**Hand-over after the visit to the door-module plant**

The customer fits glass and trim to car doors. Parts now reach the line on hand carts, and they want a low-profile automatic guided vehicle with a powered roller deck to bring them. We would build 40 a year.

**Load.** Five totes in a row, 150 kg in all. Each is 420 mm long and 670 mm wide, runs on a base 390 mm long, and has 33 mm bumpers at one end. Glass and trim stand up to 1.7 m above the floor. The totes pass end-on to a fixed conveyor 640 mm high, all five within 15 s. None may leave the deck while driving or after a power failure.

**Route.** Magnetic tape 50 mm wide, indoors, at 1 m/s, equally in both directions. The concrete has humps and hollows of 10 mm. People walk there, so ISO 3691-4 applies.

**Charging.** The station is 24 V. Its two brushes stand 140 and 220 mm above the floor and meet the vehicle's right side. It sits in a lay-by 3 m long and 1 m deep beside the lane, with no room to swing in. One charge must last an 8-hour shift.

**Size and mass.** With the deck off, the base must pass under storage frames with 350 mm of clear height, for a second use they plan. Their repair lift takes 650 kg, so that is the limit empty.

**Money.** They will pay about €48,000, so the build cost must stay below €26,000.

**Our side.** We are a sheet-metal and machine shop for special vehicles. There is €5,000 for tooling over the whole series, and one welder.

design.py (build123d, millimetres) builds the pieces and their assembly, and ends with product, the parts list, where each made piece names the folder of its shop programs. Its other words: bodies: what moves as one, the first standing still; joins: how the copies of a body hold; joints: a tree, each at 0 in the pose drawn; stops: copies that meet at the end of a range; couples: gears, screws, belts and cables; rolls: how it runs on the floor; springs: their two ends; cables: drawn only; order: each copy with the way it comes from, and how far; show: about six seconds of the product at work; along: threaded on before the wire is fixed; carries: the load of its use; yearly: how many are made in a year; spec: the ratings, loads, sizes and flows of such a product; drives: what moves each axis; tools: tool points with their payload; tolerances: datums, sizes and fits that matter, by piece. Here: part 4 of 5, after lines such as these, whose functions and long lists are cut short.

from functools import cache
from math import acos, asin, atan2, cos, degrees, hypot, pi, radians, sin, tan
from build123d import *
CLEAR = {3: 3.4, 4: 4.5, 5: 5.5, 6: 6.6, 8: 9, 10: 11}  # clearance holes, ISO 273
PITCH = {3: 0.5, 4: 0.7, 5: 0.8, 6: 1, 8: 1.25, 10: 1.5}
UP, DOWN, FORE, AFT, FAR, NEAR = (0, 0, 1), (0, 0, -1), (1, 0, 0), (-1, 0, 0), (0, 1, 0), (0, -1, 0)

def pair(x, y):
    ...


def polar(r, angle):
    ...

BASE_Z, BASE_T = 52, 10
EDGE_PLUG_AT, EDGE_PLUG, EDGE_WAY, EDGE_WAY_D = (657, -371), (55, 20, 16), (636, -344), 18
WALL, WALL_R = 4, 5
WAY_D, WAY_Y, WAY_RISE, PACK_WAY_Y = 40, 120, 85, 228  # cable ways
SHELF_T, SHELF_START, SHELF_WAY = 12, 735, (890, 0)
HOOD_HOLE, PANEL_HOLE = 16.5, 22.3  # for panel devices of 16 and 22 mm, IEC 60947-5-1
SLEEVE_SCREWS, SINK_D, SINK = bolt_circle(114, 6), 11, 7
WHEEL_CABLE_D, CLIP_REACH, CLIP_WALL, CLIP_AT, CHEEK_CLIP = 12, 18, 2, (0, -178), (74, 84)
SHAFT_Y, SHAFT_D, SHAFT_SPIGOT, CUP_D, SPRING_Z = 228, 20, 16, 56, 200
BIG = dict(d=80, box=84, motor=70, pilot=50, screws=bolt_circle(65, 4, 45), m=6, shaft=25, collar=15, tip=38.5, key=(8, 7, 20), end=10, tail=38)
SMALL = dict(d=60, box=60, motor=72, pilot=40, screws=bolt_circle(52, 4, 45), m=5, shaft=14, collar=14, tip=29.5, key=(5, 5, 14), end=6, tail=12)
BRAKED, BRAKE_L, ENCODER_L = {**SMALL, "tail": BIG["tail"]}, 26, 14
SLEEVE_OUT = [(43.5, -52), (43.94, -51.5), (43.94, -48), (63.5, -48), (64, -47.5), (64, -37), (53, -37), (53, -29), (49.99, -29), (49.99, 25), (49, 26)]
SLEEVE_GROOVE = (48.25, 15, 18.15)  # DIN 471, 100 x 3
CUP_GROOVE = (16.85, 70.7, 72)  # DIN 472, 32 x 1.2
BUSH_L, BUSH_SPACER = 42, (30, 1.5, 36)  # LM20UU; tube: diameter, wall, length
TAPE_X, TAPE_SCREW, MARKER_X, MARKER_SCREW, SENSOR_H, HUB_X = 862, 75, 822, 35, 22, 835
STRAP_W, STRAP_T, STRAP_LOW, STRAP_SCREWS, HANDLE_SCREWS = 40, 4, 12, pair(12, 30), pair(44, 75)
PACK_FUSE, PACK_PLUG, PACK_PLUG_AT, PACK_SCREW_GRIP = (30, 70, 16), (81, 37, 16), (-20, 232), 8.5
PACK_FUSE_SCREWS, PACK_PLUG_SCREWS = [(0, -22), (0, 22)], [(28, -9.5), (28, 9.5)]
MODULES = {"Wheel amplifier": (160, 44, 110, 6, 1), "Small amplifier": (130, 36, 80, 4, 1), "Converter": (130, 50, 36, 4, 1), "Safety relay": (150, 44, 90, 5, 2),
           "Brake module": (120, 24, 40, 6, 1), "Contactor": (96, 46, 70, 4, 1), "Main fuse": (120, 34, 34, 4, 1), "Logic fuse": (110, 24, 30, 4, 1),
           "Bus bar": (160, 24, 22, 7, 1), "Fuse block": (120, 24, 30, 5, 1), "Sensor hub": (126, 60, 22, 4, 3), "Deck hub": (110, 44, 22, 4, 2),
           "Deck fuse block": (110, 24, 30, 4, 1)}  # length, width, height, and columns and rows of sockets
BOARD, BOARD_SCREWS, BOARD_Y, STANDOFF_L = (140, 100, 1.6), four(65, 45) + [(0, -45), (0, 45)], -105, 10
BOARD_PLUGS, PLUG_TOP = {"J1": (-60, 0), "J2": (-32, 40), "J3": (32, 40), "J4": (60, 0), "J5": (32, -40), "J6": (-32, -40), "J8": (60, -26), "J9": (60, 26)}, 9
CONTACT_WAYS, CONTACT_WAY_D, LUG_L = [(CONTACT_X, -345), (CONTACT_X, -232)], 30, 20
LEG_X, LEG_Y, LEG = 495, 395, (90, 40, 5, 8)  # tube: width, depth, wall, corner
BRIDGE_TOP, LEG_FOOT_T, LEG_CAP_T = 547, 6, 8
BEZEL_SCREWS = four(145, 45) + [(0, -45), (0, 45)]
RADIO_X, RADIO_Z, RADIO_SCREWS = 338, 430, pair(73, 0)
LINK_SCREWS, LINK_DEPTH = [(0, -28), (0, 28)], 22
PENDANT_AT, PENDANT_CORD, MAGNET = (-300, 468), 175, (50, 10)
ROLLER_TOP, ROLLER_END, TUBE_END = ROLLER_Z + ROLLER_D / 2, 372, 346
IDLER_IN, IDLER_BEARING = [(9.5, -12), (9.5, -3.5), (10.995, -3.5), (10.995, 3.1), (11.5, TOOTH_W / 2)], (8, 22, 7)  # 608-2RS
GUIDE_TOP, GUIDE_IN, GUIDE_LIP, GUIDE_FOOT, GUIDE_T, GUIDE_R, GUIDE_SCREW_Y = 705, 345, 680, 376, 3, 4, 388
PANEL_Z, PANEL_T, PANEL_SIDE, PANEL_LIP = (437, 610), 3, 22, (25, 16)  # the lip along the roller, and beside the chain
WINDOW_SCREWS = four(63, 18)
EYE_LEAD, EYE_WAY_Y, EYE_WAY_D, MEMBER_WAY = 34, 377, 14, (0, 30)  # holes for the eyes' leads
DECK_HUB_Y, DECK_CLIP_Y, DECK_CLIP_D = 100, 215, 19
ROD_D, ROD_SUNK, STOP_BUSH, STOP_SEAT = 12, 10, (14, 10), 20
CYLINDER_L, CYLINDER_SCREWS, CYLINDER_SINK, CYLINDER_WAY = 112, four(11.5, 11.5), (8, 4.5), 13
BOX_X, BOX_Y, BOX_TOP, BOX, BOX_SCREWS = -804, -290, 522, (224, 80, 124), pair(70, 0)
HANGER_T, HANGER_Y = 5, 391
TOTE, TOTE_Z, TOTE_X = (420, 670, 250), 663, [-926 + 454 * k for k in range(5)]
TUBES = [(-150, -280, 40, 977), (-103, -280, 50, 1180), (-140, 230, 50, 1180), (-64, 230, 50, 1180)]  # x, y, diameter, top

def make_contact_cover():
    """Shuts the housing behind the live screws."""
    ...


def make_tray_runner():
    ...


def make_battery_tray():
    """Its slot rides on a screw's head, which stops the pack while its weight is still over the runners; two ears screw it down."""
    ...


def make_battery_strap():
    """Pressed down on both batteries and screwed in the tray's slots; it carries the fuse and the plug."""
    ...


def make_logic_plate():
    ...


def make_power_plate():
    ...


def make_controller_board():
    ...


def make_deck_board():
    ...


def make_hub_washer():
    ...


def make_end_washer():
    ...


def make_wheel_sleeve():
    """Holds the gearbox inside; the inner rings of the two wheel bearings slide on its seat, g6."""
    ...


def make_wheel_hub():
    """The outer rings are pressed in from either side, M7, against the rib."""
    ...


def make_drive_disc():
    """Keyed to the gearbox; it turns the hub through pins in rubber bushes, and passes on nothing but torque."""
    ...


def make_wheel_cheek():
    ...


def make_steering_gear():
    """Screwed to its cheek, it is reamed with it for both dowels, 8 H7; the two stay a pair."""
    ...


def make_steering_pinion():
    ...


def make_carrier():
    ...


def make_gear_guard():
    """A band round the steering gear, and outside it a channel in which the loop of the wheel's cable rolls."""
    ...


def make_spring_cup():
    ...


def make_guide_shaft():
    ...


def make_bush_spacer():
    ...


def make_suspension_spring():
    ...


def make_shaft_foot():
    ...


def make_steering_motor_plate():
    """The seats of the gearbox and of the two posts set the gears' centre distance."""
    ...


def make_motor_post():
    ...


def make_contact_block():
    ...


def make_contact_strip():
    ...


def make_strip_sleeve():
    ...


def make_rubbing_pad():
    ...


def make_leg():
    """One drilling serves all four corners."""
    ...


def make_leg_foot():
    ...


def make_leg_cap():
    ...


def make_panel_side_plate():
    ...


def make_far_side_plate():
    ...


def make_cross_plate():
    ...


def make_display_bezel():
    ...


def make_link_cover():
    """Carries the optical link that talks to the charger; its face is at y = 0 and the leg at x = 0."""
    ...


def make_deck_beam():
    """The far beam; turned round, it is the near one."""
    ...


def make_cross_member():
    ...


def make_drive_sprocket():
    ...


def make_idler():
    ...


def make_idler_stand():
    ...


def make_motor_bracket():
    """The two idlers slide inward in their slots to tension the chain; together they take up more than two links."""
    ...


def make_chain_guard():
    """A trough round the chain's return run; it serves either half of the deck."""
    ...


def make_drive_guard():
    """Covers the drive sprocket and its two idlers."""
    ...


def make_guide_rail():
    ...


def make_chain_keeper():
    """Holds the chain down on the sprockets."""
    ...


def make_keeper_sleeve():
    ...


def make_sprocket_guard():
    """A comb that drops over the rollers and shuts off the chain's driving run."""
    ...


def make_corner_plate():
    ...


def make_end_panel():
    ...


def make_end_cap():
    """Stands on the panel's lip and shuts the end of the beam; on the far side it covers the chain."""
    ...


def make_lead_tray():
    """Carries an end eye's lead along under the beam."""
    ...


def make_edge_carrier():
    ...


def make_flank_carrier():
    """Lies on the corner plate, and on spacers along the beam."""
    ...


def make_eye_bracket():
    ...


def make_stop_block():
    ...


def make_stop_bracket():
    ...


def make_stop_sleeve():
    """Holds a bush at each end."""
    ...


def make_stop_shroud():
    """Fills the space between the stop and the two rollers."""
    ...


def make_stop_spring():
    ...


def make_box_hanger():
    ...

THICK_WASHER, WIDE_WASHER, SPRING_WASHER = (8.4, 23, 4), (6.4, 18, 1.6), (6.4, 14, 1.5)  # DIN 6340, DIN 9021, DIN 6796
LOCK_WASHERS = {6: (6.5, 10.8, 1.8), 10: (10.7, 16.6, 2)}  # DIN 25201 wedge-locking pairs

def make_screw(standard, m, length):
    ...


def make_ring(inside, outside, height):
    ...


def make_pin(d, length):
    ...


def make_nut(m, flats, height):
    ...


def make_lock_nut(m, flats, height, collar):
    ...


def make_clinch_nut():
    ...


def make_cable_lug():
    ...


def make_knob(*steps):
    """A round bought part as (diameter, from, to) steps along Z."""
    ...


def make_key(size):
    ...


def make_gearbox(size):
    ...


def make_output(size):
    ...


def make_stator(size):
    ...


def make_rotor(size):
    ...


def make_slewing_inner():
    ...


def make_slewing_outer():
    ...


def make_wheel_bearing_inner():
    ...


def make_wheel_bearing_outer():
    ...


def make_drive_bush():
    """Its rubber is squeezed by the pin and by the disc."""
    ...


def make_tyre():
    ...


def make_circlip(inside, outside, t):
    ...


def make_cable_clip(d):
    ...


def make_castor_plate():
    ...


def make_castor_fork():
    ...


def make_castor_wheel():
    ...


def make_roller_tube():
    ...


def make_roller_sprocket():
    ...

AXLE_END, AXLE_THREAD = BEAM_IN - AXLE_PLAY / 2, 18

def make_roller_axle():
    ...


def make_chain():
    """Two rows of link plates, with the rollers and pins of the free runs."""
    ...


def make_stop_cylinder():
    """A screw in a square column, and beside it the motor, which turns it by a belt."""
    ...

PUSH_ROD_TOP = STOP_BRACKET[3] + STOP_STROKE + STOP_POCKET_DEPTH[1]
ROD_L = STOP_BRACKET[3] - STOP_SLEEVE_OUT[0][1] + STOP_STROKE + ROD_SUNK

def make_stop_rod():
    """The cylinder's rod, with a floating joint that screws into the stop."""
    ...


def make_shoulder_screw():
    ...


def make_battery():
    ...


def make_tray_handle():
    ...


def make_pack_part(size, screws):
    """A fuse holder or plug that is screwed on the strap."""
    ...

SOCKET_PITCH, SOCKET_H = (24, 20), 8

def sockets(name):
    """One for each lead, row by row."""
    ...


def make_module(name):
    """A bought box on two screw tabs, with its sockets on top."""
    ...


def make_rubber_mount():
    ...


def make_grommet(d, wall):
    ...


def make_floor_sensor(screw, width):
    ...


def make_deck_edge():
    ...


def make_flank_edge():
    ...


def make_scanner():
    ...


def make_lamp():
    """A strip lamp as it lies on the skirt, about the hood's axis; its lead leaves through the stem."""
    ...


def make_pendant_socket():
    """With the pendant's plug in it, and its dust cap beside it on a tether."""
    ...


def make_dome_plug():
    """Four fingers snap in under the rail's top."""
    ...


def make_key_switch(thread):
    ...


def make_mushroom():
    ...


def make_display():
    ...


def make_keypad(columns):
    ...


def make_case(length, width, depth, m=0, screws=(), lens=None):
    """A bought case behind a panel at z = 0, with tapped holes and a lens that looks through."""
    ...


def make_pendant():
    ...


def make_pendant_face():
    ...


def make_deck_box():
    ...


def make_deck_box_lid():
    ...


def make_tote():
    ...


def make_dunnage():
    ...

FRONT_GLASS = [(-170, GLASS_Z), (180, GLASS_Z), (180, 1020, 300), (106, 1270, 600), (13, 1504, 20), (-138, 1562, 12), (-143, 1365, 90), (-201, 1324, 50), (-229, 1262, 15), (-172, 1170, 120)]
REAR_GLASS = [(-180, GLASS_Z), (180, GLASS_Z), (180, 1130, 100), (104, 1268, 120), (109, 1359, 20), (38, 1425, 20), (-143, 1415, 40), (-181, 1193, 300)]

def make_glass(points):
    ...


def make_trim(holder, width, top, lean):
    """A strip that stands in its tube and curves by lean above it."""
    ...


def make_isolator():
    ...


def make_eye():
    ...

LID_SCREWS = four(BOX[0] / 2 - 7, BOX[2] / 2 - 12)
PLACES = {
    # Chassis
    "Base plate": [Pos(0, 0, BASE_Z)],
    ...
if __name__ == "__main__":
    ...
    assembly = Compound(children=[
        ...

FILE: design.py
        *[place * make_knob((28, 0, 6), (22, -14, 0), (20, -34, -14)) for place in PLACES["Start button"]],  # Start button
        *[place * make_nut(22, 27, 5) for place in PLACES["Button nut"]],  # Button nut
        *[place * make_scanner() for place in PLACES["Obstacle sensor"]],  # Obstacle sensor
        *[place * make_screw("ISO4762", 4, 8) for place in PLACES["Obstacle sensor screw"]],  # Obstacle sensor screw
        *[place * make_lamp() for place in PLACES["Signal lamp"]],  # Signal lamp
        *[place * make_key_switch(16) for place in PLACES["Hood key switch"]],  # Hood key switch
        *[place * make_pendant_socket() for place in PLACES["Pendant socket"]],  # Pendant socket
        *[place * make_knob((20, 0, 5), (16, -14, 0), (14, -22, -14), (10, 5, 16)) for place in PLACES["Brake release button"]],  # Brake release button
        *[place * make_nut(16, 19, 4) for place in PLACES["Hood nut"]],  # Hood nut
        *[place * make_module("Sensor hub") for place in PLACES["Sensor hub"]],  # Sensor hub
        *[place * make_screw("ISO4762", 4, 12) for place in PLACES["Sensor hub screw"]],  # Sensor hub screw
        *[place * make_floor_sensor(TAPE_SCREW, 30) for place in PLACES["Tape sensor"]],  # Tape sensor
        *[place * make_floor_sensor(MARKER_SCREW, 36) for place in PLACES["Marker sensor"]],  # Marker sensor
        *[place * make_screw("ISO4762", 5, 25) for place in PLACES["Floor sensor screw"]],  # Floor sensor screw
        *[place * make_wheel_sleeve() for place in PLACES["Wheel sleeve"]],  # Wheel sleeve
        *[place * make_wheel_bearing_inner() for place in PLACES["Wheel bearing inner"]],  # Wheel bearing inner
        *[place * make_wheel_bearing_outer() for place in PLACES["Wheel bearing outer"]],  # Wheel bearing outer
        *[place * make_circlip(2 * SLEEVE_GROOVE[0], 108, 3) for place in PLACES["Circlip"]],  # Circlip
        *[place * make_wheel_hub() for place in PLACES["Wheel hub"]],  # Wheel hub
        *[place * make_pin(8, 24) for place in PLACES["Drive pin"]],  # Drive pin
        *[place * make_drive_disc() for place in PLACES["Drive disc"]],  # Drive disc
        *[place * make_drive_bush() for place in PLACES["Drive bush"]],  # Drive bush
        *[place * make_tyre() for place in PLACES["Tyre"]],  # Tyre
        *[place * make_wheel_cheek() for place in PLACES["Wheel cheek"]],  # Wheel cheek
        *[place * make_screw("ISO4762", 6, 25) for place in PLACES["Sleeve screw"]],  # Sleeve screw
        *[place * make_gearbox(BIG) for place in PLACES["Wheel gearbox"]],  # Wheel gearbox
        *[place * make_output(BIG) for place in PLACES["Wheel output shaft"]],  # Wheel output shaft
        *[place * make_stator(BIG) for place in PLACES["Wheel stator"]],  # Wheel stator
        *[place * make_rotor(BIG) for place in PLACES["Wheel rotor"]],  # Wheel rotor
        *[place * make_ring(12.1, 72, BRAKE_L) for place in PLACES["Wheel brake"]],  # Wheel brake
        *[place * make_ring(12.1, 40, ENCODER_L) for place in PLACES["Wheel encoder"]],  # Wheel encoder
        *[place * make_screw("ISO4762", 6, 16) for place in PLACES["Gearbox screw"]],  # Gearbox screw
        *[place * make_key(BIG) for place in PLACES["Wheel key"]],  # Wheel key
        *[place * make_hub_washer() for place in PLACES["Hub washer"]],  # Hub washer
        *[place * make_ring(*LOCK_WASHERS[10]) for place in PLACES["Hub lock washer"]],  # Hub lock washer
        *[place * make_screw("ISO4017", 10, 25) for place in PLACES["Hub screw"]],  # Hub screw
        *[place * make_pin(8, 24) for place in PLACES["Cheek dowel"]],  # Cheek dowel
        *[place * make_steering_gear() for place in PLACES["Steering gear"]],  # Steering gear
        *[place * make_screw("ISO4762", 10, 30) for place in PLACES["Cheek screw"]],  # Cheek screw
        *[place * make_slewing_inner() for place in PLACES["Slewing ring inner"]],  # Slewing ring inner
        *[place * make_slewing_outer() for place in PLACES["Slewing ring outer"]],  # Slewing ring outer
        *[place * make_screw("ISO4762", 5, 25) for place in PLACES["Inner ring screw"]],  # Inner ring screw
        *[place * make_carrier() for place in PLACES["Carrier"]],  # Carrier
        *[place * make_screw("ISO4762", 5, 25) for place in PLACES["Outer ring screw"]],  # Outer ring screw
        *[place * make_pin(10, 35) for place in PLACES["Stop pin"]],  # Stop pin
        *[place * make_knob((12, 0, 38)) for place in PLACES["Limit switch"]],  # Limit switch
        *[place * make_nut(12, 18, 6) for place in PLACES["Limit switch nut"]],  # Limit switch nut
        *[place * make_cable_clip(WHEEL_CABLE_D) for place in PLACES["Cable clip"]],  # Cable clip
        *[place * make_screw("ISO4762", 5, 12) for place in PLACES["Clip screw"]],  # Clip screw
        *[place * make_gear_guard() for place in PLACES["Gear guard"]],  # Gear guard
        *[place * make_screw("ISO7380", 4, 12) for place in PLACES["Gear guard screw"]],  # Gear guard screw
        *[place * make_spring_cup() for place in PLACES["Spring cup"]],  # Spring cup
        *[place * make_ring(SHAFT_D + 0.04, 31.98, BUSH_L) for place in PLACES["Ball bush"]],  # Ball bush
        *[place * make_bush_spacer() for place in PLACES["Bush spacer"]],  # Bush spacer
        *[place * make_circlip(28, 2 * CUP_GROOVE[0], 1.2) for place in PLACES["Bush circlip"]],  # Bush circlip
        *[place * make_suspension_spring() for place in PLACES["Suspension spring"]],  # Suspension spring
        *[place * make_guide_shaft() for place in PLACES["Guide shaft"]],  # Guide shaft
        *[place * make_shaft_foot() for place in PLACES["Shaft foot"]],  # Shaft foot
        *[place * make_ring(*THICK_WASHER) for place in PLACES["Shaft washer"]],  # Shaft washer
        *[place * make_screw("ISO4017", 8, 20) for place in PLACES["Shaft screw"]],  # Shaft screw
        *[place * make_screw("ISO4017", 10, 20) for place in PLACES["Foot bolt"]],  # Foot bolt
        *[place * make_screw("ISO4017", 10, 35) for place in PLACES["Draw bolt"]],  # Draw bolt
        *[place * make_steering_motor_plate() for place in PLACES["Steering motor plate"]],  # Steering motor plate
        *[place * make_motor_post() for place in PLACES["Motor post"]],  # Motor post
        *[place * make_screw("ISO4762", 8, 65) for place in PLACES["Post screw"]],  # Post screw
        *[place * make_gearbox(SMALL) for place in PLACES["Steering gearbox"]],  # Steering gearbox
        *[place * make_output(SMALL) for place in PLACES["Steering output shaft"]],  # Steering output shaft
        *[place * make_stator(SMALL) for place in PLACES["Steering stator"]],  # Steering stator
        *[place * make_rotor(SMALL) for place in PLACES["Steering rotor"]],  # Steering rotor
        *[place * make_ring(12.1, 40, ENCODER_L) for place in PLACES["Steering encoder"]],  # Steering encoder
        *[place * make_key(SMALL) for place in PLACES["Steering key"]],  # Steering key
        *[place * make_ring(*LOCK_WASHERS[6]) for place in PLACES["Steering lock washer"]],  # Steering lock washer
        *[place * make_screw("ISO4762", 6, 16) for place in PLACES["Steering shaft screw"]],  # Steering shaft screw
        *[place * make_screw("ISO4762", 5, 16) for place in PLACES["Steering motor screw"]],  # Steering motor screw
        *[place * make_steering_pinion() for place in PLACES["Steering pinion"]],  # Steering pinion
        *[place * make_gearbox(SMALL) for place in PLACES["Conveyor gearbox"]],  # Conveyor gearbox
        *[place * make_output(SMALL) for place in PLACES["Conveyor output shaft"]],  # Conveyor output shaft
        *[place * make_stator(SMALL) for place in PLACES["Conveyor stator"]],  # Conveyor stator
        *[place * make_rotor(BRAKED) for place in PLACES["Conveyor rotor"]],  # Conveyor rotor
        *[place * make_ring(12.1, 56, BRAKE_L) for place in PLACES["Conveyor brake"]],  # Conveyor brake
        *[place * make_ring(12.1, 40, ENCODER_L) for place in PLACES["Conveyor encoder"]],  # Conveyor encoder
        *[place * make_key(SMALL) for place in PLACES["Conveyor key"]],  # Conveyor key
        *[place * make_ring(*LOCK_WASHERS[6]) for place in PLACES["Conveyor lock washer"]],  # Conveyor lock washer
        *[place * make_screw("ISO4762", 6, 16) for place in PLACES["Conveyor shaft screw"]],  # Conveyor shaft screw
        *[place * make_end_washer() for place in PLACES["End washer"]],  # End washer
        *[place * make_screw("ISO4762", 5, 12) for place in PLACES["Conveyor motor screw"]],  # Conveyor motor screw
        *[place * make_drive_sprocket() for place in PLACES["Drive sprocket"]],  # Drive sprocket
        *[place * make_motor_bracket() for place in PLACES["Motor bracket"]],  # Motor bracket
        *[place * make_screw("ISO4762", 8, 20) for place in PLACES["Motor bracket screw"]],  # Motor bracket screw
        *[place * make_module("Small amplifier") for place in PLACES["Conveyor amplifier"]],  # Conveyor amplifier
        *[place * make_screw("ISO4762", 4, 8) for place in PLACES["Conveyor amplifier screw"]],  # Conveyor amplifier screw
        *[place * make_idler() for place in PLACES["Idler"]],  # Idler
        *[place * make_idler_stand() for place in PLACES["Idler stand"]],  # Idler stand
        *[place * make_ring(IDLER_BEARING[0], 12.5, IDLER_BEARING[2]) for place in PLACES["Idler bearing inner"]],  # Idler bearing inner
        *[place * make_ring(13.1, *IDLER_BEARING[1:]) for place in PLACES["Idler bearing outer"]],  # Idler bearing outer
        *[place * make_screw("ISO4762", 8, 35) for place in PLACES["End idler screw"]],  # End idler screw
        *[place * make_screw("ISO4762", 8, 45) for place in PLACES["Middle idler screw"]],  # Middle idler screw
        *[place * make_ring(*THICK_WASHER) for place in PLACES["Idler washer"]],  # Idler washer
        *[place * make_lock_nut(8, 13, 6.8, 9.2) for place in PLACES["Idler nut"]],  # Idler nut
        *[place * make_chain() for place in PLACES["Chain"]],  # Chain
        *[place * make_chain_guard() for place in PLACES["Chain guard"]],  # Chain guard
        *[place * make_screw("ISO4762", 4, 8) for place in PLACES["Chain guard screw"]],  # Chain guard screw
        *[place * make_drive_guard() for place in PLACES["Drive guard"]],  # Drive guard
        *[place * make_screw("ISO4762", 4, 6) for place in PLACES["Drive guard screw"]],  # Drive guard screw
        *[place * make_castor_plate() for place in PLACES["Castor plate"]],  # Castor plate
        *[place * make_castor_fork() for place in PLACES["Castor fork"]],  # Castor fork
        *[place * make_castor_wheel() for place in PLACES["Castor wheel"]],  # Castor wheel
        *[place * make_screw("ISO4017", 10, 16) for place in PLACES["Castor bolt"]],  # Castor bolt
        *[place * make_tray_runner() for place in PLACES["Tray runner"]],  # Tray runner
        *[place * make_screw("ISO10642", 5, 12) for place in PLACES["Runner screw"]],  # Runner screw
        *[place * make_screw("ISO4762", 8, 10) for place in PLACES["Tray stop screw"]],  # Tray stop screw
        *[place * make_battery_tray() for place in PLACES["Battery tray"]],  # Battery tray
        *[place * make_screw("ISO4762", 6, 16) for place in PLACES["Tray screw"]],  # Tray screw
        *[place * make_tray_handle() for place in PLACES["Tray handle"]],  # Tray handle
        *[place * make_screw("ISO7380", 5, 10) for place in PLACES["Handle screw"]],  # Handle screw
        *[place * make_battery() for place in PLACES["Battery"]],  # Battery
        *[place * make_battery_strap() for place in PLACES["Battery strap"]],  # Battery strap
        *[place * make_screw("ISO7380", 4, 6) for place in PLACES["Strap screw"]],  # Strap screw
        *[place * make_pack_part(PACK_FUSE, tuple(PACK_FUSE_SCREWS)) for place in PLACES["Pack fuse"]],  # Pack fuse
        *[place * make_pack_part(PACK_PLUG, tuple(PACK_PLUG_SCREWS)) for place in PLACES["Pack plug"]],  # Pack plug
        *[place * make_screw("ISO4762", 4, 12) for place in PLACES["Pack screw"]],  # Pack screw
        *[place * make_isolator() for place in PLACES["Isolator"]],  # Isolator
        *[place * make_rubber_mount() for place in PLACES["Rubber mount"]],  # Rubber mount
        *[place * make_screw("ISO4762", 6, 10) for place in PLACES["Mount screw"]],  # Mount screw
        *[place * make_logic_plate() for place in PLACES["Logic plate"]],  # Logic plate
        *[place * make_power_plate() for place in PLACES["Power plate"]],  # Power plate
        *[place * make_module("Wheel amplifier") for place in PLACES["Wheel amplifier"]],  # Wheel amplifier
        *[place * make_module("Small amplifier") for place in PLACES["Small amplifier"]],  # Small amplifier
        *[place * make_module("Converter") for place in PLACES["Converter"]],  # Converter
        *[place * make_module("Safety relay") for place in PLACES["Safety relay"]],  # Safety relay
        *[place * make_module("Brake module") for place in PLACES["Brake module"]],  # Brake module
        *[place * make_module("Contactor") for place in PLACES["Contactor"]],  # Contactor
        *[place * make_module("Main fuse") for place in PLACES["Main fuse"]],  # Main fuse
        *[place * make_module("Logic fuse") for place in PLACES["Logic fuse"]],  # Logic fuse
        *[place * make_module("Bus bar") for place in PLACES["Bus bar"]],  # Bus bar
        *[place * make_module("Fuse block") for place in PLACES["Fuse block"]],  # Fuse block
        *[place * make_screw("ISO4762", 4, 8) for place in PLACES["Logic module screw"]],  # Logic module screw
        *[place * make_screw("ISO4762", 4, 8) for place in PLACES["Power module screw"]],  # Power module screw
        *[place * make_ring(3, 4.2, STANDOFF_L) for place in PLACES["Standoff"]],  # Standoff
        *[place * make_controller_board() for place in PLACES["Controller board"]],  # Controller board
        *[place * make_screw("ISO4762", 3, 8) for place in PLACES["Controller board screw"]],  # Controller board screw
        *[place * make_contact_block() for place in PLACES["Contact block"]],  # Contact block
        *[place * make_contact_strip() for place in PLACES["Contact strip"]],  # Contact strip
        *[place * make_strip_sleeve() for place in PLACES["Strip sleeve"]],  # Strip sleeve
        *[place * make_screw("ISO10642", 6, 35) for place in PLACES["Strip screw"]],  # Strip screw
        *[place * make_ring(*WIDE_WASHER) for place in PLACES["Strip washer"]],  # Strip washer
        *[place * make_nut(6, 10, 5.2) for place in PLACES["Strip nut"]],  # Strip nut
        *[place * make_cable_lug() for place in PLACES["Cable lug"]],  # Cable lug
        *[place * make_ring(*SPRING_WASHER) for place in PLACES["Lug washer"]],  # Lug washer
        *[place * make_nut(6, 10, 3) for place in PLACES["Lug nut"]],  # Lug nut
        *[place * make_clinch_nut() for place in PLACES["Housing nut"]],  # Housing nut
        *[place * make_screw("ISO10642", 5, 20) for place in PLACES["Contact block screw"]],  # Contact block screw
        *[place * make_contact_cover() for place in PLACES["Contact cover"]],  # Contact cover
        *[place * make_screw("ISO7380", 3, 6) for place in PLACES["Contact cover screw"]],  # Contact cover screw
        *[place * make_rubbing_pad() for place in PLACES["Rubbing pad"]],  # Rubbing pad
        *[place * make_screw("ISO10642", 5, 16) for place in PLACES["Pad screw"]],  # Pad screw
        *[place * make_leg() for place in PLACES["Leg"]],  # Leg
        *[place * make_leg_foot() for place in PLACES["Leg foot"]],  # Leg foot
        *[place * make_leg_cap() for place in PLACES["Leg cap"]],  # Leg cap
        *[place * make_screw("ISO4017", 10, 16) for place in PLACES["Leg bolt"]],  # Leg bolt
        *[place * make_grommet(25, LEG[2]) for place in PLACES["Leg grommet"]],  # Leg grommet
        *[place * make_panel_side_plate() for place in PLACES["Panel side plate"]],  # Panel side plate
        *[place * make_far_side_plate() for place in PLACES["Far side plate"]],  # Far side plate
        *[place * make_screw("ISO7380", 5, 10) for place in PLACES["Side plate screw"]],  # Side plate screw
        *[place * make_cross_plate() for place in PLACES["Cross plate"]],  # Cross plate
        *[place * make_screw("ISO7380", 5, 10) for place in PLACES["Cross plate screw"]],  # Cross plate screw
        *[place * make_display() for place in PLACES["Display"]],  # Display
        *[place * make_case(140, 58, 0.5) for place in PLACES["Display window"]],  # Display window
        *[place * make_keypad(4) for place in PLACES["Function keypad"]],  # Function keypad
        *[place * make_keypad(3) for place in PLACES["Number keypad"]],  # Number keypad
        *[place * make_display_bezel() for place in PLACES["Display bezel"]],  # Display bezel
        *[place * make_screw("ISO7380", 4, 16) for place in PLACES["Bezel screw"]],  # Bezel screw
        *[place * make_case(166, 50, 36, 4, tuple(RADIO_SCREWS)) for place in PLACES["Radio"]],  # Radio
        *[place * make_case(166, 50, 36, 4, tuple(RADIO_SCREWS)) for place in PLACES["Melody unit"]],  # Melody unit
        *[place * make_screw("ISO7380", 4, 12) for place in PLACES["Radio screw"]],  # Radio screw
        *[place * make_link_cover() for place in PLACES["Link cover"]],  # Link cover
        *[place * make_screw("ISO4762", 5, 8) for place in PLACES["Link cover screw"]],  # Link cover screw
        *[place * make_case(40, 66, LINK_DEPTH, CLEAR[3], tuple(LINK_SCREWS), (28, 32)) for place in PLACES["Charger link"]],  # Charger link
        *[place * make_screw("ISO4762", 3, 25) for place in PLACES["Charger link screw"]],  # Charger link screw
        *[place * make_pendant() for place in PLACES["Pendant"]],  # Pendant
        *[place * make_pendant_face() for place in PLACES["Pendant keys"]],  # Pendant keys
        *[place * make_knob((MAGNET[0], 0, MAGNET[1])) for place in PLACES["Pendant magnet"]],  # Pendant magnet
        *[place * make_deck_beam() for place in PLACES["Deck beam"]],  # Deck beam
        *[place * make_screw("ISO4762", 8, 20) for place in PLACES["Deck bolt"]],  # Deck bolt
        *[place * make_cross_member() for place in PLACES["Cross member"]],  # Cross member
        *[place * make_screw("ISO7380", 6, 20) for place in PLACES["Member screw"]],  # Member screw
        *[place * make_roller_tube() for place in PLACES["Roller tube"]],  # Roller tube
        *[place * make_roller_sprocket() for place in PLACES["Roller sprocket"]],  # Roller sprocket
        *[place * make_roller_axle() for place in PLACES["Roller axle"]],  # Roller axle
        *[place * make_screw("ISO4017", 8, 20) for place in PLACES["Axle bolt"]],  # Axle bolt
        *[place * make_guide_rail() for place in PLACES["Guide rail"]],  # Guide rail
        *[place * make_clinch_nut() for place in PLACES["Rail nut"]],  # Rail nut
        *[place * make_grommet(EYE_WAY_D, GUIDE_T) for place in PLACES["Rail grommet"]],  # Rail grommet
        *[place * make_chain_keeper() for place in PLACES["Chain keeper"]],  # Chain keeper
        *[place * make_keeper_sleeve() for place in PLACES["Keeper sleeve"]],  # Keeper sleeve
        *[place * make_sprocket_guard() for place in PLACES["Sprocket guard"]],  # Sprocket guard
        *[place * make_screw("ISO4762", 5, 30) for place in PLACES["Keeper screw"]],  # Keeper screw
        *[place * make_screw("ISO4762", 5, 10) for place in PLACES["Rail screw"]],  # Rail screw
        *[place * make_dome_plug() for place in PLACES["Rail plug"]],  # Rail plug
        *[place * make_corner_plate() for place in PLACES["Corner plate"]],  # Corner plate
        *[place * make_screw("ISO7380", 5, 16) for place in PLACES["Lower corner screw"]],  # Lower corner screw
        *[place * make_screw("ISO7380", 5, 10) for place in PLACES["Upper corner screw"]],  # Upper corner screw
        *[place * make_end_panel() for place in PLACES["End panel"]],  # End panel
        *[place * make_end_cap() for place in PLACES["End cap"]],  # End cap
        *[place * make_mushroom() for place in PLACES["Stop button"]],  # Stop button
        *[place * make_ring(PANEL_HOLE, 60, 1) for place in PLACES["Stop button disc"]],  # Stop button disc
        *[place * make_key_switch(22) for place in PLACES["Deck key switch"]],  # Deck key switch
        *[place * make_nut(22, 27, 5) for place in PLACES["Panel nut"]],  # Panel nut
        *[place * make_case(140, 56, 34, 4, tuple(WINDOW_SCREWS), (50, 48)) for place in PLACES["Docking link"]],  # Docking link
        *[place * make_screw("ISO7380", 4, 10) for place in PLACES["Docking link screw"]],  # Docking link screw
        *[place * make_edge_carrier() for place in PLACES["Edge carrier"]],  # Edge carrier
        *[place * make_clinch_nut() for place in PLACES["Edge carrier nut"]],  # Edge carrier nut
        *[place * make_screw("ISO7380", 5, 10) for place in PLACES["Edge carrier screw"]],  # Edge carrier screw
        *[place * make_deck_edge() for place in PLACES["Deck edge"]],  # Deck edge
        *[place * make_flank_carrier() for place in PLACES["Flank carrier"]],  # Flank carrier
        *[place * make_ring(CLEAR[5], 14, PANEL_T) for place in PLACES["Flank spacer"]],  # Flank spacer
        *[place * make_flank_edge() for place in PLACES["Flank edge"]],  # Flank edge
        *[place * make_eye_bracket() for place in PLACES["Eye bracket"]],  # Eye bracket
        *[place * make_screw("ISO7380", 5, 10) for place in PLACES["Eye bracket screw"]],  # Eye bracket screw
        *[place * make_eye() for place in PLACES["End eye"]],  # End eye
        *[place * make_eye() for place in PLACES["Reflector"]],  # Reflector
        *[place * make_screw("ISO7380", 3, 16) for place in PLACES["End eye screw"]],  # End eye screw
        *[place * make_nut(3, 5.5, 2.4) for place in PLACES["End eye nut"]],  # End eye nut
        *[place * make_lead_tray() for place in PLACES["Lead tray"]],  # Lead tray
        *[place * make_screw("ISO7380", 5, 12) for place in PLACES["Lead tray screw"]],  # Lead tray screw
        *[place * make_eye() for place in PLACES["Tote eye"]],  # Tote eye
        *[place * make_screw("ISO4762", 3, 16) for place in PLACES["Tote eye screw"]],  # Tote eye screw
        *[place * make_module("Deck hub") for place in PLACES["Deck hub"]],  # Deck hub
        *[place * make_module("Deck fuse block") for place in PLACES["Deck fuse block"]],  # Deck fuse block
        *[place * make_screw("ISO4762", 4, 10) for place in PLACES["Deck hub screw"]],  # Deck hub screw
        *[place * make_cable_clip(DECK_CLIP_D) for place in PLACES["Deck clip"]],  # Deck clip
        *[place * make_screw("ISO4762", 5, 12) for place in PLACES["Deck clip screw"]],  # Deck clip screw
        *[place * make_stop_bracket() for place in PLACES["Stop bracket"]],  # Stop bracket
        *[place * make_screw("ISO4762", 8, 35) for place in PLACES["Stop bracket screw"]],  # Stop bracket screw
        *[place * make_stop_sleeve() for place in PLACES["Stop sleeve"]],  # Stop sleeve
        *[place * make_ring(ROD_D + 0.05, *STOP_BUSH) for place in PLACES["Stop bush"]],  # Stop bush
        *[place * make_stop_block() for place in PLACES["Stop block"]],  # Stop block
        *[place * make_shoulder_screw() for place in PLACES["Shoulder screw"]],  # Shoulder screw
        *[place * make_stop_spring() for place in PLACES["Stop spring"]],  # Stop spring
        *[place * make_stop_cylinder() for place in PLACES["Stop cylinder"]],  # Stop cylinder
        *[place * make_stop_rod() for place in PLACES["Stop rod"]],  # Stop rod
        *[place * make_screw("ISO4762", 4, 25) for place in PLACES["Cylinder screw"]],  # Cylinder screw
        *[place * make_stop_shroud() for place in PLACES["Stop shroud"]],  # Stop shroud
        *[place * make_screw("ISO4762", 4, 16) for place in PLACES["Shroud screw"]],  # Shroud screw
        *[place * make_box_hanger() for place in PLACES["Box hanger"]],  # Box hanger
        *[place * make_screw("ISO4762", 6, 16) for place in PLACES["Hanger screw"]],  # Hanger screw
        *[place * make_ring(6.4, 12, BRIDGE_TOP - HANGER_T - BOX_TOP) for place in PLACES["Box spacer"]],  # Box spacer
        *[place * make_screw("ISO4762", 6, 35) for place in PLACES["Box screw"]],  # Box screw
        *[place * make_deck_box() for place in PLACES["Deck box"]],  # Deck box
        *[place * make_deck_box_lid() for place in PLACES["Deck box lid"]],  # Deck box lid
        *[place * make_screw("ISO4762", 4, 12) for place in PLACES["Lid screw"]],  # Lid screw
        *[place * make_deck_board() for place in PLACES["Deck board"]],  # Deck board
        *[place * make_screw("ISO4762", 3, 8) for place in PLACES["Deck board screw"]],  # Deck board screw
        *[place * make_tote() for place in PLACES["Tote"]],  # Tote
        *[place * make_case(TOTE[0] - 30, TOTE[1] - 40, TOTE_Z - ROLLER_TOP) for place in PLACES["Tote skid"]],  # Tote skid
        *[place * make_case(33, 52, 70) for place in PLACES["Tote bumper"]],  # Tote bumper
        *[place * make_dunnage() for place in PLACES["Dunnage"]],  # Dunnage
        *[place * make_glass(FRONT_GLASS) for place in PLACES["Front door glass"]],  # Front door glass
        *[place * make_glass(REAR_GLASS) for place in PLACES["Rear door glass"]],  # Rear door glass
        *[place * make_trim(TUBES[0], 18, 1673, -20) for place in PLACES["Belt moulding"]],  # Belt moulding
        *[place * make_trim(TUBES[1], 30, 1418, 20) for place in PLACES["Pillar trim"]],  # Pillar trim
        *[place * make_trim(TUBES[2], 22, 1517, -89) for place in PLACES["Glass run"]],  # Glass run
        *[place * make_trim(TUBES[3], 26, 1342, 15) for place in PLACES["Division bar"]],  # Division bar
    ])

STEEL, GALVANISED, ALLOY, SHEET, RUBBER = "mild steel S235", "galvanised steel DX51D", "aluminium 6061-T6", "aluminium 5052-H32", "rubber EPDM"
ORANGE, GREEN, BLACK, ZINC = "#e8551c paint", "#12a878 plastic", "black plastic", "zinc steel"
WHEEL_DRIVE = "brushless motor 24 V 400 W 3000 rpm with planetary gearbox 30:1, 1.7 Nm spring brake and encoder"
STEERING_DRIVE = "brushless motor 24 V 100 W 3000 rpm with planetary gearbox 50:1 and absolute encoder"
CONVEYOR_DRIVE = "brushless motor 24 V 100 W 3000 rpm with planetary gearbox 40:1, 0.4 Nm spring brake and encoder"
SMALL_AMPLIFIER = "brushless servo amplifier 24 V, 8 A, 16 A peak, with brake output, CAN"
WHEEL_BEARING_NAME, SLEWING_RING = "ball bearing 61820-2RS 100 x 125 x 13", "sealed crossed-roller slewing bearing RU124 80 x 165 x 22"
TYRE_NAME = "polyurethane tyre 200 x 70 x 160"
CASTOR_NAME = "swivel castor 100 x 32, polyurethane, 250 kg, plate 135 x 110"
ROLLER_NAME = "conveyor roller 50 x 1.5, 756 between frames, ball bearings, 08B-1 sprocket head 15 teeth, 14 mm axle with flats and M8"
CYLINDER_NAME = "electric cylinder actuator 24 V 48 W, stepper with driver and ball screw, 200 N, 80 mm/s, stroke 40, end signals, floating joint"
PANEL_NAME, PENDANT_NAME = "operator panel 24 V 5 W with display and keypads", "hand pendant with magnetic back"
EYE_NAME, TOTE_NAME = "photoelectric sensor 24 V", "ribbed tote 670 x 420 x 250 with skid and bumpers"


def made(folder, material, finish, **more):
    return {"folder": folder, "material": material, "finish": finish, **more}


def bought(name, finish, grams, **more):
    return {"bought": name, "finish": finish, "grams": grams, **more}


def screw(name):
    return {"bought": name, "finish": ZINC}  # those without a lock washer or lock nut go in with thread-locking compound


def grommet(d, wall, grams):
    return bought(f"grommet {d} x {wall}", "black rubber", grams, material="rubber")


def male(d, pitch, start, end):
    return [{"male": True, "d": d, "pitch": pitch, "from": [0, 0, start], "to": [0, 0, end]}]


def female(d, points, start, end, pitch=None, plane=Plane.XY):
    return [{"male": False, "d": d, "pitch": pitch or PITCH[d], "from": list(plane.from_local_coords((*p, start))), "to": list(plane.from_local_coords((*p, end)))} for p in points]

PANEL_NUT = bought("panel nut M22 x 1.5", BLACK, 3, threads=female(22, [(0, 0)], 0, 5, 1.5))
BOX_THREADS = (female(6, BOX_SCREWS, BOX[2] / 2, BOX[2] / 2 - 8) + female(3, BOARD_SCREWS, BOX[1] / 2 - 11, BOX[1] / 2 - 3, plane=Plane.XZ)
               + female(4, LID_SCREWS, 3 - BOX[1] / 2, 15 - BOX[1] / 2, plane=Plane.XZ))

pieces = {
    "Base plate": made("base_plate", STEEL, ORANGE),
    "Jack pad": made("jack_pad", STEEL, ORANGE),
    "Front side wall": made("front_side_wall", STEEL, ORANGE),
    "Rear side wall": made("rear_side_wall", STEEL, ORANGE),
    "Far wall": made("far_wall", STEEL, ORANGE),
    "End wall": made("end_wall", STEEL, ORANGE),
    "Battery bulkhead": made("battery_bulkhead", STEEL, ORANGE),
    "Rear battery bulkhead": made("rear_battery_bulkhead", STEEL, ORANGE),
    "Cable shelf": made("cable_shelf", STEEL, ORANGE),
    "Drive bulkhead": made("drive_bulkhead", STEEL, ORANGE),
    "Top rail": made("top_rail", STEEL, ORANGE),
    "Castor shelf": made("castor_shelf", STEEL, ORANGE),
    "Cable support": made("cable_support", STEEL, ORANGE),
    "Contact housing": made("contact_housing", STEEL, ORANGE),
    "Hood skirt": made("hood_skirt", STEEL, ORANGE),
    "Hood top": made("hood_top", STEEL, ORANGE),
    "Hood floor": made("hood_floor", STEEL, ORANGE),
    "Hood screw": screw("ISO4762 M6x12"),
    "Top cover": made("top_cover", SHEET, "#4a403c paint"),
    "Cover screw": screw("ISO7380 M6x20"),
    "Battery door": made("battery_door", STEEL, ORANGE),
    "Door screw": screw("ISO7380 M4x10"),
    "Side band": made("side_band", RUBBER, BLACK),
    "Far band": made("far_band", RUBBER, BLACK),
    "Door band": made("door_band", RUBBER, BLACK),
    "Corner band": made("corner_band", RUBBER, BLACK),
    "Nose mat": made("nose_mat", RUBBER, BLACK),
    "Floor edge": bought("pressure-sensitive safety edge 18 x 30, two channels, over 10 mm of overtravel, formed to the outline", "black rubber", 1300, material="rubber EPDM"),
    "Edge plug": bought("4-pole plug and socket, self-adhesive", "white plastic", 20),
    "Tread plate": made("tread_plate", STEEL, ORANGE),
    "Tread screw": screw("ISO7380 M5x10"),
    "Grommet": grommet(WAY_D, WALL, 5),
    "Shelf grommet": grommet(WAY_D, SHELF_T, 8),
    "Contact grommet": grommet(CONTACT_WAY_D, BASE_T, 5),
    "Edge grommet": grommet(EDGE_WAY_D, BASE_T, 3),
    "Edge lead clip": bought("cushioned cable clamp 4", BLACK, 2),
    "Edge lead screw": screw("ISO7380 M5x10"),
    "Speaker": bought("warning sounder 24 V 2 W", "#6e6a60 plastic", 60),
    "Speaker screw": screw("ISO7380 M3x6"),
    "Start button": bought("push button 22 mm, 24 V", "#d8cdb8 plastic", 30, threads=male(22, 1.5, 0, -14)),
    "Button nut": PANEL_NUT,
    "Obstacle sensor": bought("safety laser scanner 24 V 6 W, IEC 61496 type 3, PL d, two OSSD outputs, two switchable fields", BLACK, 550),
    "Obstacle sensor screw": screw("ISO4762 M4x8"),
    "Signal lamp": bought("LED strip lamp 24 V 2 W, red, 120 x 20, self-adhesive", "#f0a890 plastic", 12),
    "Hood key switch": bought("key switch 16 mm, 24 V", "chrome", 35, threads=male(16, 1, 0, -14)),
    "Pendant socket": bought("round 8-pole panel socket 16 mm with its keyed plug and dust cap", "chrome", 50, threads=male(16, 1, 0, -12)),
    "Brake release button": bought("push button 16 mm, 24 V", "chrome", 20, threads=male(16, 1, 0, -14)),
    "Hood nut": bought("panel nut M16 x 1", "nickel", 3, threads=female(16, [(0, 0)], 0, 4, 1)),
    "Sensor hub": bought("CAN sensor distributor box 24 V, 12 keyed sockets", BLACK, 240),
    "Sensor hub screw": screw("ISO4762 M4x12"),
    "Tape sensor": bought("magnetic guide sensor 24 V", BLACK, 250),
    "Marker sensor": bought("RFID floor marker sensor 24 V", BLACK, 130),
    "Floor sensor screw": screw("ISO4762 M5x25"),
    "Wheel sleeve": made("wheel_sleeve", "steel C45", "blackened steel", threads=female(6, SLEEVE_SCREWS, SLEEVE_OUT[2][1], SLEEVE_OUT[5][1])),
    "Wheel bearing inner": bought(WHEEL_BEARING_NAME, "steel", 120),
    "Wheel bearing outer": bought(WHEEL_BEARING_NAME, "steel", 190),
    "Circlip": bought("circlip DIN 471 100 x 3", "blackened steel", 45, material="spring steel", flexible=True),
    "Wheel hub": made("wheel_hub", "steel C45", "blackened steel"),
    "Drive pin": {"bought": "ISO2338 8x24"},
    "Drive disc": made("drive_disc", "steel C45", "blackened steel"),
    "Drive bush": bought("rubber coupling bush 8 x 16 x 10, 80 Shore A", "black rubber", 2, material="rubber NBR"),
    "Tyre": bought(TYRE_NAME, "#b5651d plastic", 950, material="TPU"),
    "Wheel cheek": made("wheel_cheek", ALLOY, "aluminium"),
    "Sleeve screw": screw("ISO4762 M6x25"),
    "Wheel gearbox": bought(WHEEL_DRIVE, "blackened steel", 1700, threads=female(6, BIG["screws"], 0, -12)),
    "Wheel output shaft": bought(WHEEL_DRIVE, "steel", 750, threads=female(10, [(0, 0)], BIG["tip"], BIG["tip"] - 20)),
    "Wheel stator": bought(WHEEL_DRIVE, "black paint", 1500),
    "Wheel rotor": bought(WHEEL_DRIVE, "steel", 600),
    "Wheel brake": bought(WHEEL_DRIVE, "zinc steel", 550),
    "Wheel encoder": bought(WHEEL_DRIVE, BLACK, 50),
    "Gearbox screw": screw("ISO4762 M6x16"),
    "Wheel key": bought("parallel key DIN 6885 8 x 7 x 20", "steel", 9),
    "Hub washer": made("hub_washer", STEEL, ZINC),
    "Hub lock washer": bought("wedge lock washer DIN 25201 10", ZINC, 2),
    "Hub screw": screw("ISO4017 M10x25"),
    "Cheek dowel": {"bought": "ISO2338 8x24"},
    "Steering gear": made("steering_gear", "steel C45", "blackened steel"),
    "Cheek screw": screw("ISO4762 M10x30"),
    "Slewing ring inner": bought(SLEWING_RING, "steel", 1100),
    "Slewing ring outer": bought(SLEWING_RING, "steel", 1500),
    "Inner ring screw": screw("ISO4762 M5x25"),
    "Carrier": made("carrier", ALLOY, "aluminium"),
    "Outer ring screw": screw("ISO4762 M5x25"),
    "Stop pin": {"bought": "ISO2338 10x35"},
    "Limit switch": bought("inductive proximity sensor M12, 24 V, 4 mm range", "nickel", 25, threads=male(12, 1, 0, 38)),
    "Limit switch nut": {"bought": "ISO4035 M12x1"},
    "Cable clip": bought("cushioned cable clamp 12", BLACK, 4),
    "Clip screw": screw("ISO4762 M5x12"),
    "Gear guard": made("gear_guard", "PA12", BLACK),
    "Gear guard screw": screw("ISO7380 M4x12"),
    "Spring cup": made("spring_cup", ALLOY, "aluminium"),
    "Ball bush": bought("linear ball bearing LM20UU 20 x 32 x 42", "steel", 90),
    "Bush spacer": made("bush_spacer", ALLOY, "aluminium"),
    "Bush circlip": bought("circlip DIN 472 32 x 1.2", "blackened steel", 2, material="spring steel", flexible=True),
    "Suspension spring": made("suspension_spring", "spring steel", "blackened steel"),
    "Guide shaft": made("guide_shaft", "hardened shaft steel", "steel"),
    "Shaft foot": made("shaft_foot", STEEL, ZINC),
    "Shaft washer": bought("washer DIN 6340 8", ZINC, 11),
    "Shaft screw": screw("ISO4017 M8x20"),
    "Foot bolt": screw("ISO4017 M10x20"),
    "Draw bolt": screw("ISO4017 M10x35"),  # these hold until the springs are slack
    "Steering motor plate": made("steering_motor_plate", ALLOY, "aluminium"),
    "Motor post": made("motor_post", ALLOY, "aluminium"),
    "Post screw": screw("ISO4762 M8x65"),
    "Steering gearbox": bought(STEERING_DRIVE, "blackened steel", 750, threads=female(5, SMALL["screws"], 0, -12)),
    "Steering output shaft": bought(STEERING_DRIVE, "steel", 300, threads=female(6, [(0, 0)], SMALL["tip"], SMALL["tip"] - 20)),
    "Steering stator": bought(STEERING_DRIVE, "black paint", 700),
    "Steering rotor": bought(STEERING_DRIVE, "steel", 300),
    "Steering encoder": bought(STEERING_DRIVE, BLACK, 50),
    "Steering key": bought("parallel key DIN 6885 5 x 5 x 14", "steel", 3),
    "Steering lock washer": bought("wedge lock washer DIN 25201 6", ZINC, 1),
    "Steering shaft screw": screw("ISO4762 M6x16"),
    "Steering motor screw": screw("ISO4762 M5x16"),
    "Steering pinion": made("steering_pinion", "steel C45", "blackened steel"),
    "Conveyor gearbox": bought(CONVEYOR_DRIVE, "blackened steel", 750, threads=female(5, SMALL["screws"], 0, -12)),
    "Conveyor output shaft": bought(CONVEYOR_DRIVE, "steel", 300, threads=female(6, [(0, 0)], SMALL["tip"], SMALL["tip"] - 20)),
    "Conveyor stator": bought(CONVEYOR_DRIVE, "black paint", 700),
    "Conveyor rotor": bought(CONVEYOR_DRIVE, "steel", 300),
    "Conveyor brake": bought(CONVEYOR_DRIVE, "zinc steel", 300),
    "Conveyor encoder": bought(CONVEYOR_DRIVE, BLACK, 50),
    "Conveyor key": bought("parallel key DIN 6885 5 x 5 x 14", "steel", 3),
    "Conveyor lock washer": bought("wedge lock washer DIN 25201 6", ZINC, 1),
    "Conveyor shaft screw": screw("ISO4762 M6x16"),
    "End washer": made("end_washer", STEEL, ZINC),
    "Conveyor motor screw": screw("ISO4762 M5x12"),
    "Drive sprocket": made("drive_sprocket", STEEL, ZINC),
    "Motor bracket": made("motor_bracket", STEEL, ZINC),
    "Motor bracket screw": screw("ISO4762 M8x20"),
    "Conveyor amplifier": bought(SMALL_AMPLIFIER, "black paint", 350),
    "Conveyor amplifier screw": screw("ISO4762 M4x8"),
    "Idler": made("idler", STEEL, ZINC),
    "Idler stand": made("idler_stand", STEEL, ZINC),
    "Idler bearing inner": {"bought": "BEARING 608"},
    "Idler bearing outer": {"bought": "BEARING 608"},
    "End idler screw": screw("ISO4762 M8x35"),
    "Middle idler screw": screw("ISO4762 M8x45"),
    "Idler washer": bought("washer DIN 6340 8", ZINC, 11),
    "Idler nut": {"bought": "ISO7040 M8"},
    "Chain": bought("roller chain ISO 606 08B-1, 408 links", "blackened steel", 3500, material="steel"),
    "Chain guard": made("chain_guard", GALVANISED, ZINC),
    "Chain guard screw": screw("ISO4762 M4x8"),
    "Drive guard": made("drive_guard", GALVANISED, ZINC),
    "Drive guard screw": screw("ISO4762 M4x6"),
    "Castor plate": bought(CASTOR_NAME, ZINC, 900),
    "Castor fork": bought(CASTOR_NAME, ZINC, 800),
    "Castor wheel": bought(CASTOR_NAME, "#b5651d plastic", 600),
    "Castor bolt": screw("ISO4017 M10x16"),
    "Tray runner": made("tray_runner", "HDPE", BLACK),
    "Runner screw": screw("ISO10642 M5x12"),
    "Tray stop screw": screw("ISO4762 M8x10"),
    "Battery tray": made("battery_tray", GALVANISED, ZINC),
    "Tray screw": screw("ISO4762 M6x16"),
    "Tray handle": bought("bow handle, 88 centres, M5", "aluminium", 40, threads=female(5, pair(HANDLE_SCREWS[1][0], 0), 0, 10)),
    "Handle screw": screw("ISO7380 M5x10"),
    "Battery": bought("gel battery 12 V 60 Ah, group 34", "#55585c plastic", 20000),
    "Battery strap": made("battery_strap", STEEL, ZINC),
    "Strap screw": screw("ISO7380 M4x6"),
    "Pack fuse": bought("covered fuse holder with 50 A fuse", BLACK, 45),
    "Pack plug": bought("two-pole battery plug and socket 50 A, keyed", "red plastic", 80),
    "Pack screw": screw("ISO4762 M4x12"),
    "Isolator": bought("battery isolator switch 48 V 100 A", "red plastic", 120, threads=male(22, 1.5, 0, -16)),
    "Rubber mount": bought("anti-vibration mount 20 x 15, M6", "black rubber", 14, threads=male(6, 1, 0, -9) + female(6, [(0, 0)], 15, 5)),
    "Mount screw": screw("ISO4762 M6x10"),
    "Logic plate": made("logic_plate", STEEL, ZINC),
    "Power plate": made("power_plate", STEEL, ZINC),
    "Wheel amplifier": bought("brushless servo amplifier 24 V, 30 A, 60 A peak, with brake output, CAN", "black paint", 800),
    "Small amplifier": bought(SMALL_AMPLIFIER, "black paint", 350),
    "Converter": bought("DC converter 24 V to 24 V, 100 W, fused", "aluminium", 300),
    "Safety relay": bought("programmable safety relay 24 V, PL e, with two-channel stop and OSSD inputs, speed monitor, feedback input, field-select outputs and four safety contacts 6 A", "yellow plastic", 450),
    "Brake module": bought("relay module 24 V, two double-pole changeover relays 6 A", BLACK, 90),
    "Contactor": bought("DC contactor 24 V 100 A, with mirror contact", BLACK, 450),
    "Main fuse": bought("fuse holder with 63 A fuse", BLACK, 110),
    "Logic fuse": bought("blade fuse block with negative bus, 7.5 A and 5 A", BLACK, 70),
    "Bus bar": bought("negative bus bar 150 A with seven studs and cover", BLACK, 190),
    "Fuse block": bought("blade fuse block with negative bus, 2 x 10 A and 20 A", BLACK, 90),
    "Logic module screw": screw("ISO4762 M4x8"),
    "Power module screw": screw("ISO4762 M4x8"),
    "Standoff": {"bought": "STANDOFF M3x10"},
    "Controller board": made("controller_board", "FR4", "green plastic"),
    "Controller board screw": screw("ISO4762 M3x8"),
    "Contact block": made("contact_block", "acetal (POM)", GREEN),
    "Contact strip": made("contact_strip", "copper", "copper"),
    "Strip sleeve": made("strip_sleeve", "brass C360", "brass"),
    "Strip screw": {"bought": "ISO10642 M6x35", "finish": "brass"},
    "Strip washer": bought("washer DIN 9021 6, brass", "brass", 3),
    "Strip nut": {"bought": "ISO4032 M6", "finish": "brass"},
    "Cable lug": bought("crimp cable lug 10 mm2, M6", "copper", 5),
    "Lug washer": bought("conical spring washer DIN 6796 6", ZINC, 1.4),
    "Lug nut": {"bought": "ISO4035 M6", "finish": "brass"},
    "Housing nut": {"bought": "CLINCH M5"},
    "Contact block screw": screw("ISO10642 M5x20"),
    "Contact cover": made("contact_cover", STEEL, ORANGE),
    "Contact cover screw": screw("ISO7380 M3x6"),
    "Rubbing pad": made("rubbing_pad", "acetal (POM)", GREEN),
    "Pad screw": screw("ISO10642 M5x16"),
    "Leg": made("leg", STEEL, ORANGE),
    "Leg foot": made("leg_foot", STEEL, ORANGE),
    "Leg cap": made("leg_cap", STEEL, ORANGE),
    "Leg bolt": screw("ISO4017 M10x16"),
    "Leg grommet": grommet(25, LEG[2], 3),
    "Panel side plate": made("panel_side_plate", STEEL, ORANGE),
    "Far side plate": made("far_side_plate", STEEL, ORANGE),
    "Side plate screw": screw("ISO7380 M5x10"),
    "Cross plate": made("cross_plate", STEEL, ORANGE),
    "Cross plate screw": screw("ISO7380 M5x10"),
    "Display": bought(PANEL_NAME, "#15121c plastic", 700, threads=female(4, BEZEL_SCREWS, 0, -10)),
    "Display window": bought(PANEL_NAME, "#a0103c plastic", 5),
    "Function keypad": bought(PANEL_NAME, "#2a5f96 plastic", 6),
    "Number keypad": bought(PANEL_NAME, "#3a82c4 plastic", 5),
    "Display bezel": made("display_bezel", SHEET, "aluminium"),
    "Bezel screw": screw("ISO7380 M4x16"),
    "Radio": bought("radio modem 24 V 3 W", "grey plastic", 250, threads=female(4, RADIO_SCREWS, 0, -10)),
    "Melody unit": bought("travel melody sounder 24 V 4 W", "grey plastic", 250, threads=female(4, RADIO_SCREWS, 0, -10)),
    "Radio screw": screw("ISO7380 M4x12"),
    "Link cover": made("link_cover", GALVANISED, "#77776f paint"),
    "Link cover screw": screw("ISO4762 M5x8"),
    "Charger link": bought("optical data link sensor 24 V, small", "#14242c plastic", 70),
    "Charger link screw": screw("ISO4762 M3x25"),
    "Pendant": bought(PENDANT_NAME, BLACK, 380),
    "Pendant keys": bought(PENDANT_NAME, "grey plastic", 15),
    "Pendant magnet": {"bought": "MAGNET 50x10"},
    "Deck beam": made("deck_beam", "aluminium 6063-T6", "aluminium"),
    "Deck bolt": screw("ISO4762 M8x20"),
    "Cross member": made("cross_member", ALLOY, "aluminium"),
    "Member screw": screw("ISO7380 M6x20"),
    "Roller tube": bought(ROLLER_NAME, ZINC, 1390),
    "Roller sprocket": bought(ROLLER_NAME, ZINC, 330),
    "Roller axle": bought(ROLLER_NAME, "steel", 900, threads=[t for s in (-1, 1) for t in female(8, [(0, 0)], s * AXLE_END, s * (AXLE_END - AXLE_THREAD))]),
    "Axle bolt": screw("ISO4017 M8x20"),
    "Guide rail": made("guide_rail", SHEET, "aluminium"),
    "Rail nut": {"bought": "CLINCH M5"},
    "Rail grommet": grommet(EYE_WAY_D, GUIDE_T, 1),
    "Chain keeper": made("chain_keeper", "HDPE", BLACK),
    "Keeper sleeve": made("keeper_sleeve", "stainless steel 304", "steel"),
    "Sprocket guard": made("sprocket_guard", GALVANISED, ZINC),
    "Keeper screw": screw("ISO4762 M5x30"),
    "Rail screw": screw("ISO4762 M5x10"),
    "Rail plug": bought("domed snap-in plug 11 for 3 mm sheet", "chrome", 0.5, material="PA6"),
    "Corner plate": made("corner_plate", SHEET, "aluminium"),
    "Lower corner screw": screw("ISO7380 M5x16"),
    "Upper corner screw": screw("ISO7380 M5x10"),
    "End panel": made("end_panel", SHEET, "aluminium"),
    "End cap": made("end_cap", SHEET, "aluminium"),
    "Stop button": bought("emergency stop button 22 mm, head 40, two channels", "#a01c24 plastic", 60, threads=male(22, 1.5, 1, -14)),
    "Stop button disc": bought("legend disc 60", "yellow plastic", 3),
    "Deck key switch": bought("key switch 22 mm, 24 V", "chrome", 60, threads=male(22, 1.5, 0, -14)),
    "Panel nut": PANEL_NUT,
    "Docking link": bought("optical data link sensor 24 V, 8 bit", "#101418 plastic", 160, threads=female(4, WINDOW_SCREWS, 0, -10)),
    "Docking link screw": screw("ISO7380 M4x10"),
    "Edge carrier": made("edge_carrier", SHEET, "aluminium"),
    "Edge carrier nut": {"bought": "CLINCH M5"},
    "Edge carrier screw": screw("ISO7380 M5x10"),
    "Deck edge": bought("pressure-sensitive safety edge 30, two channels", "#d8c040 plastic", 350, material="rubber EPDM"),
    "Flank carrier": made("flank_carrier", SHEET, "aluminium"),
    "Flank spacer": bought("spacer 5.5 x 14 x 3", ZINC, 3),
    "Flank edge": bought("pressure-sensitive safety edge 25, two channels, over 10 mm of overtravel", "#d8c040 plastic", 200, material="rubber EPDM"),
    "Eye bracket": made("eye_bracket", SHEET, "aluminium"),
    "Eye bracket screw": screw("ISO7380 M5x10"),
    "End eye": bought(EYE_NAME, BLACK, 12),
    "Reflector": bought("prism reflector 32 x 20", "#8a2020 plastic", 6),
    "End eye screw": screw("ISO7380 M3x16"),
    "End eye nut": {"bought": "ISO4032 M3"},
    "Lead tray": made("lead_tray", STEEL, "#a83240 paint"),
    "Lead tray screw": screw("ISO7380 M5x12"),
    "Tote eye": bought(EYE_NAME, BLACK, 12),
    "Tote eye screw": screw("ISO4762 M3x16"),
    "Deck hub": bought("CAN sensor distributor box 24 V, 8 keyed sockets", BLACK, 170),
    "Deck fuse block": bought("blade fuse block with negative bus, 15 A and 2 x 3 A", BLACK, 80),
    "Deck hub screw": screw("ISO4762 M4x10"),
    "Deck clip": bought("cable clip 19", BLACK, 4),
    "Deck clip screw": screw("ISO4762 M5x12"),
    "Stop bracket": made("stop_bracket", ALLOY, "aluminium"),
    "Stop bracket screw": screw("ISO4762 M8x35"),
    "Stop sleeve": made("stop_sleeve", STEEL, "blackened steel"),
    "Stop bush": bought("plain bush 12 x 14 x 10, PTFE-lined", "bronze", 3),
    "Stop block": made("stop_block", ALLOY, "#3a3634 anodised aluminium"),
    "Shoulder screw": bought("shoulder screw ISO 7379 12 x 120, M10", "blackened steel", 130, threads=male(10, 1.5, -ROD_L, -ROD_L - 16)),
    "Stop spring": made("stop_spring", "spring steel", "blackened steel"),
    "Stop cylinder": bought(CYLINDER_NAME, "aluminium", 1000, threads=female(4, CYLINDER_SCREWS, 0, -12)),
    "Stop rod": bought(CYLINDER_NAME, "steel", 100, threads=male(6, 1, PUSH_ROD_TOP, PUSH_ROD_TOP + 12)),
    "Cylinder screw": screw("ISO4762 M4x25"),
    "Stop shroud": made("stop_shroud", "PA12", BLACK),
    "Shroud screw": screw("ISO4762 M4x16"),
    "Box hanger": made("box_hanger", STEEL, ZINC),
    "Hanger screw": screw("ISO4762 M6x16"),
    "Box spacer": bought("spacer 6.4 x 12 x 20", ZINC, 12),
    "Box screw": screw("ISO4762 M6x35"),
    "Deck box": bought("die-cast enclosure 224 x 124 x 80", "#8c8884 paint", 750, threads=BOX_THREADS),
    "Deck box lid": bought("enclosure lid 224 x 124 with five cable glands", "#8c8884 paint", 260),
    "Lid screw": screw("ISO4762 M4x12"),
    "Deck board": made("deck_board", "FR4", "green plastic"),
    "Deck board screw": screw("ISO4762 M3x8"),
    "Tote": bought(TOTE_NAME, "#e39a12 plastic", 4200, prop=True),
    "Tote skid": bought(TOTE_NAME, "#b0aaa4 plastic", 2500, prop=True),
    "Tote bumper": bought(TOTE_NAME, "#2f48b0 plastic", 80, prop=True),
    "Dunnage": bought("felt-lined dunnage insert", "#8a8484 felt", 6000, prop=True),
    "Front door glass": bought("front door glass", "clear green glass", 2800, material="glass", prop=True),
    "Rear door glass": bought("rear door glass", "clear green glass", 2400, material="glass", prop=True),
    "Belt moulding": bought("door belt moulding", BLACK, 300, prop=True),
    "Pillar trim": bought("door pillar trim", BLACK, 300, prop=True),
    "Glass run": bought("door glass run", BLACK, 300, prop=True),
    "Division bar": bought("door division bar", BLACK, 300, prop=True),
}


def every(*names):
    return [f"{name}-{k + 1}" for name in names for k in range(len(PLACES[name]))]


def share(k, parts, *names):
    """The k-th of so many equal shares of each piece's copies."""
    return [copy for name in names for copy in every(name)[k * len(PLACES[name]) // parts:(k + 1) * len(PLACES[name]) // parts]]


def hinge(name, on_body, moves, at, axis, **more):
    return {"name": name, "type": "hinge", "on": on_body, "moves": moves, "at": list(at), "axis": list(axis), **more}


def put(copies, way=None, travel=60, **more):
    copies = [copies] if isinstance(copies, str) else copies
    return {"put": copies, **({"from": list(way), "travel": travel} if way else {}), **more}


def unit(name, steps, way=None, travel=60, **more):
    """A group that is built aside, and then put in."""
    return [{"group": name, "steps": steps}, put("@" + name, way, travel, **more)]


def wire(d, points, finish="black rubber", end="front", bend=3.2):
    """A cable along straight runs with bends of over three diameters; a fourth entry names the body that carries a point."""
    spots, through = [Vector(p[:3]) for p in points], []
    ways = [(b - a).normalized() for a, b in zip(spots, spots[1:])]
    for k, (spot, point) in enumerate(zip(spots, points)):
        u, v = ways[max(k - 1, 0)], ways[min(k, len(ways) - 1)]
        reach = bend * d * tan(acos(min(1, u.dot(v))) / 2)
        for p, way in [(spot - u * reach, u), (spot + v * reach, v)] if reach > 1 else [(spot, v)]:
            through.append(station(p, way, f"{end} {point[3]}" if len(point) > 3 else "frame"))
    cables.append({"d": d, "finish": finish, "through": through})


def station(p, way, body="frame"):
    return [body, [round(c, 1) for c in p], [round(c, 3) for c in way.normalized()]]


def turned_about(points):
    return [(-x, -y, *rest) for x, y, *rest in points]


def both_ends(d, points, finish="black rubber", **more):
    wire(d, points, finish, **more)
    wire(d, turned_about(points), finish, "rear", **more)


def coiled(d, coil_d, pitch, head, way, tail):
    """A cord that is plain along head and tail, and coiled between them."""
    spine, points = Edge.make_spline([Vector(p) for p in way]), list(head)
    steps = round(4 * spine.length / pitch)
    for k in range(steps + 1):
        u, v = polar(coil_d / 2, 90 * k)
        flat = (spine % (k / steps)).cross(Vector(UP)).normalized()
        points.append(spine @ (k / steps) + flat * v + flat.cross(spine % (k / steps)) * u)
    points += [Vector(p) for p in tail]
    return {"d": d, "finish": "black rubber", "through": [station(p, b - a) for a, p, b in zip(points[:1] + points, points, points[1:] + points[-1:])]}


def socket(name, k, copy=0, rise=34, shift=0):
    """A module's k-th socket, and a point straight out from it."""
    kind = {"Conveyor amplifier": "Small amplifier"}.get(name, name)
    (x, y), h = sockets(kind)[k], MODULES[kind][2] + SOCKET_H
    return [tuple((PLACES[name][copy] * Pos(x, y + shift, z)).position) for z in (h, h + rise)]


def plug(board, name, rise):
    return [tuple((PLACES[board][0] * Pos(*BOARD_PLUGS[name], z)).position) for z in (PLUG_TOP, PLUG_TOP + rise)]


bodies, joints, couples, joins, limits, springs, drive_list, cables = {"frame": []}, [], [], [], [], [], [], []
ENDS = (("front", 0, 1), ("rear", 1, -1))


def join(kind, copies, others):
    """Each copy to its own partner, or all to the same one."""
    others = [others] if isinstance(others, str) else others
    joins.extend([copy, others[k * len(others) // len(copies)], kind] for k, copy in enumerate(copies))


# Chassis weldment: MIG fillets
BAY_WALLS = every("Battery bulkhead", "Rear battery bulkhead")
BULKHEADS = BAY_WALLS + every("Drive bulkhead")
WELDED = BULKHEADS + every("Rear side wall", "Front side wall", "Far wall", "End wall")
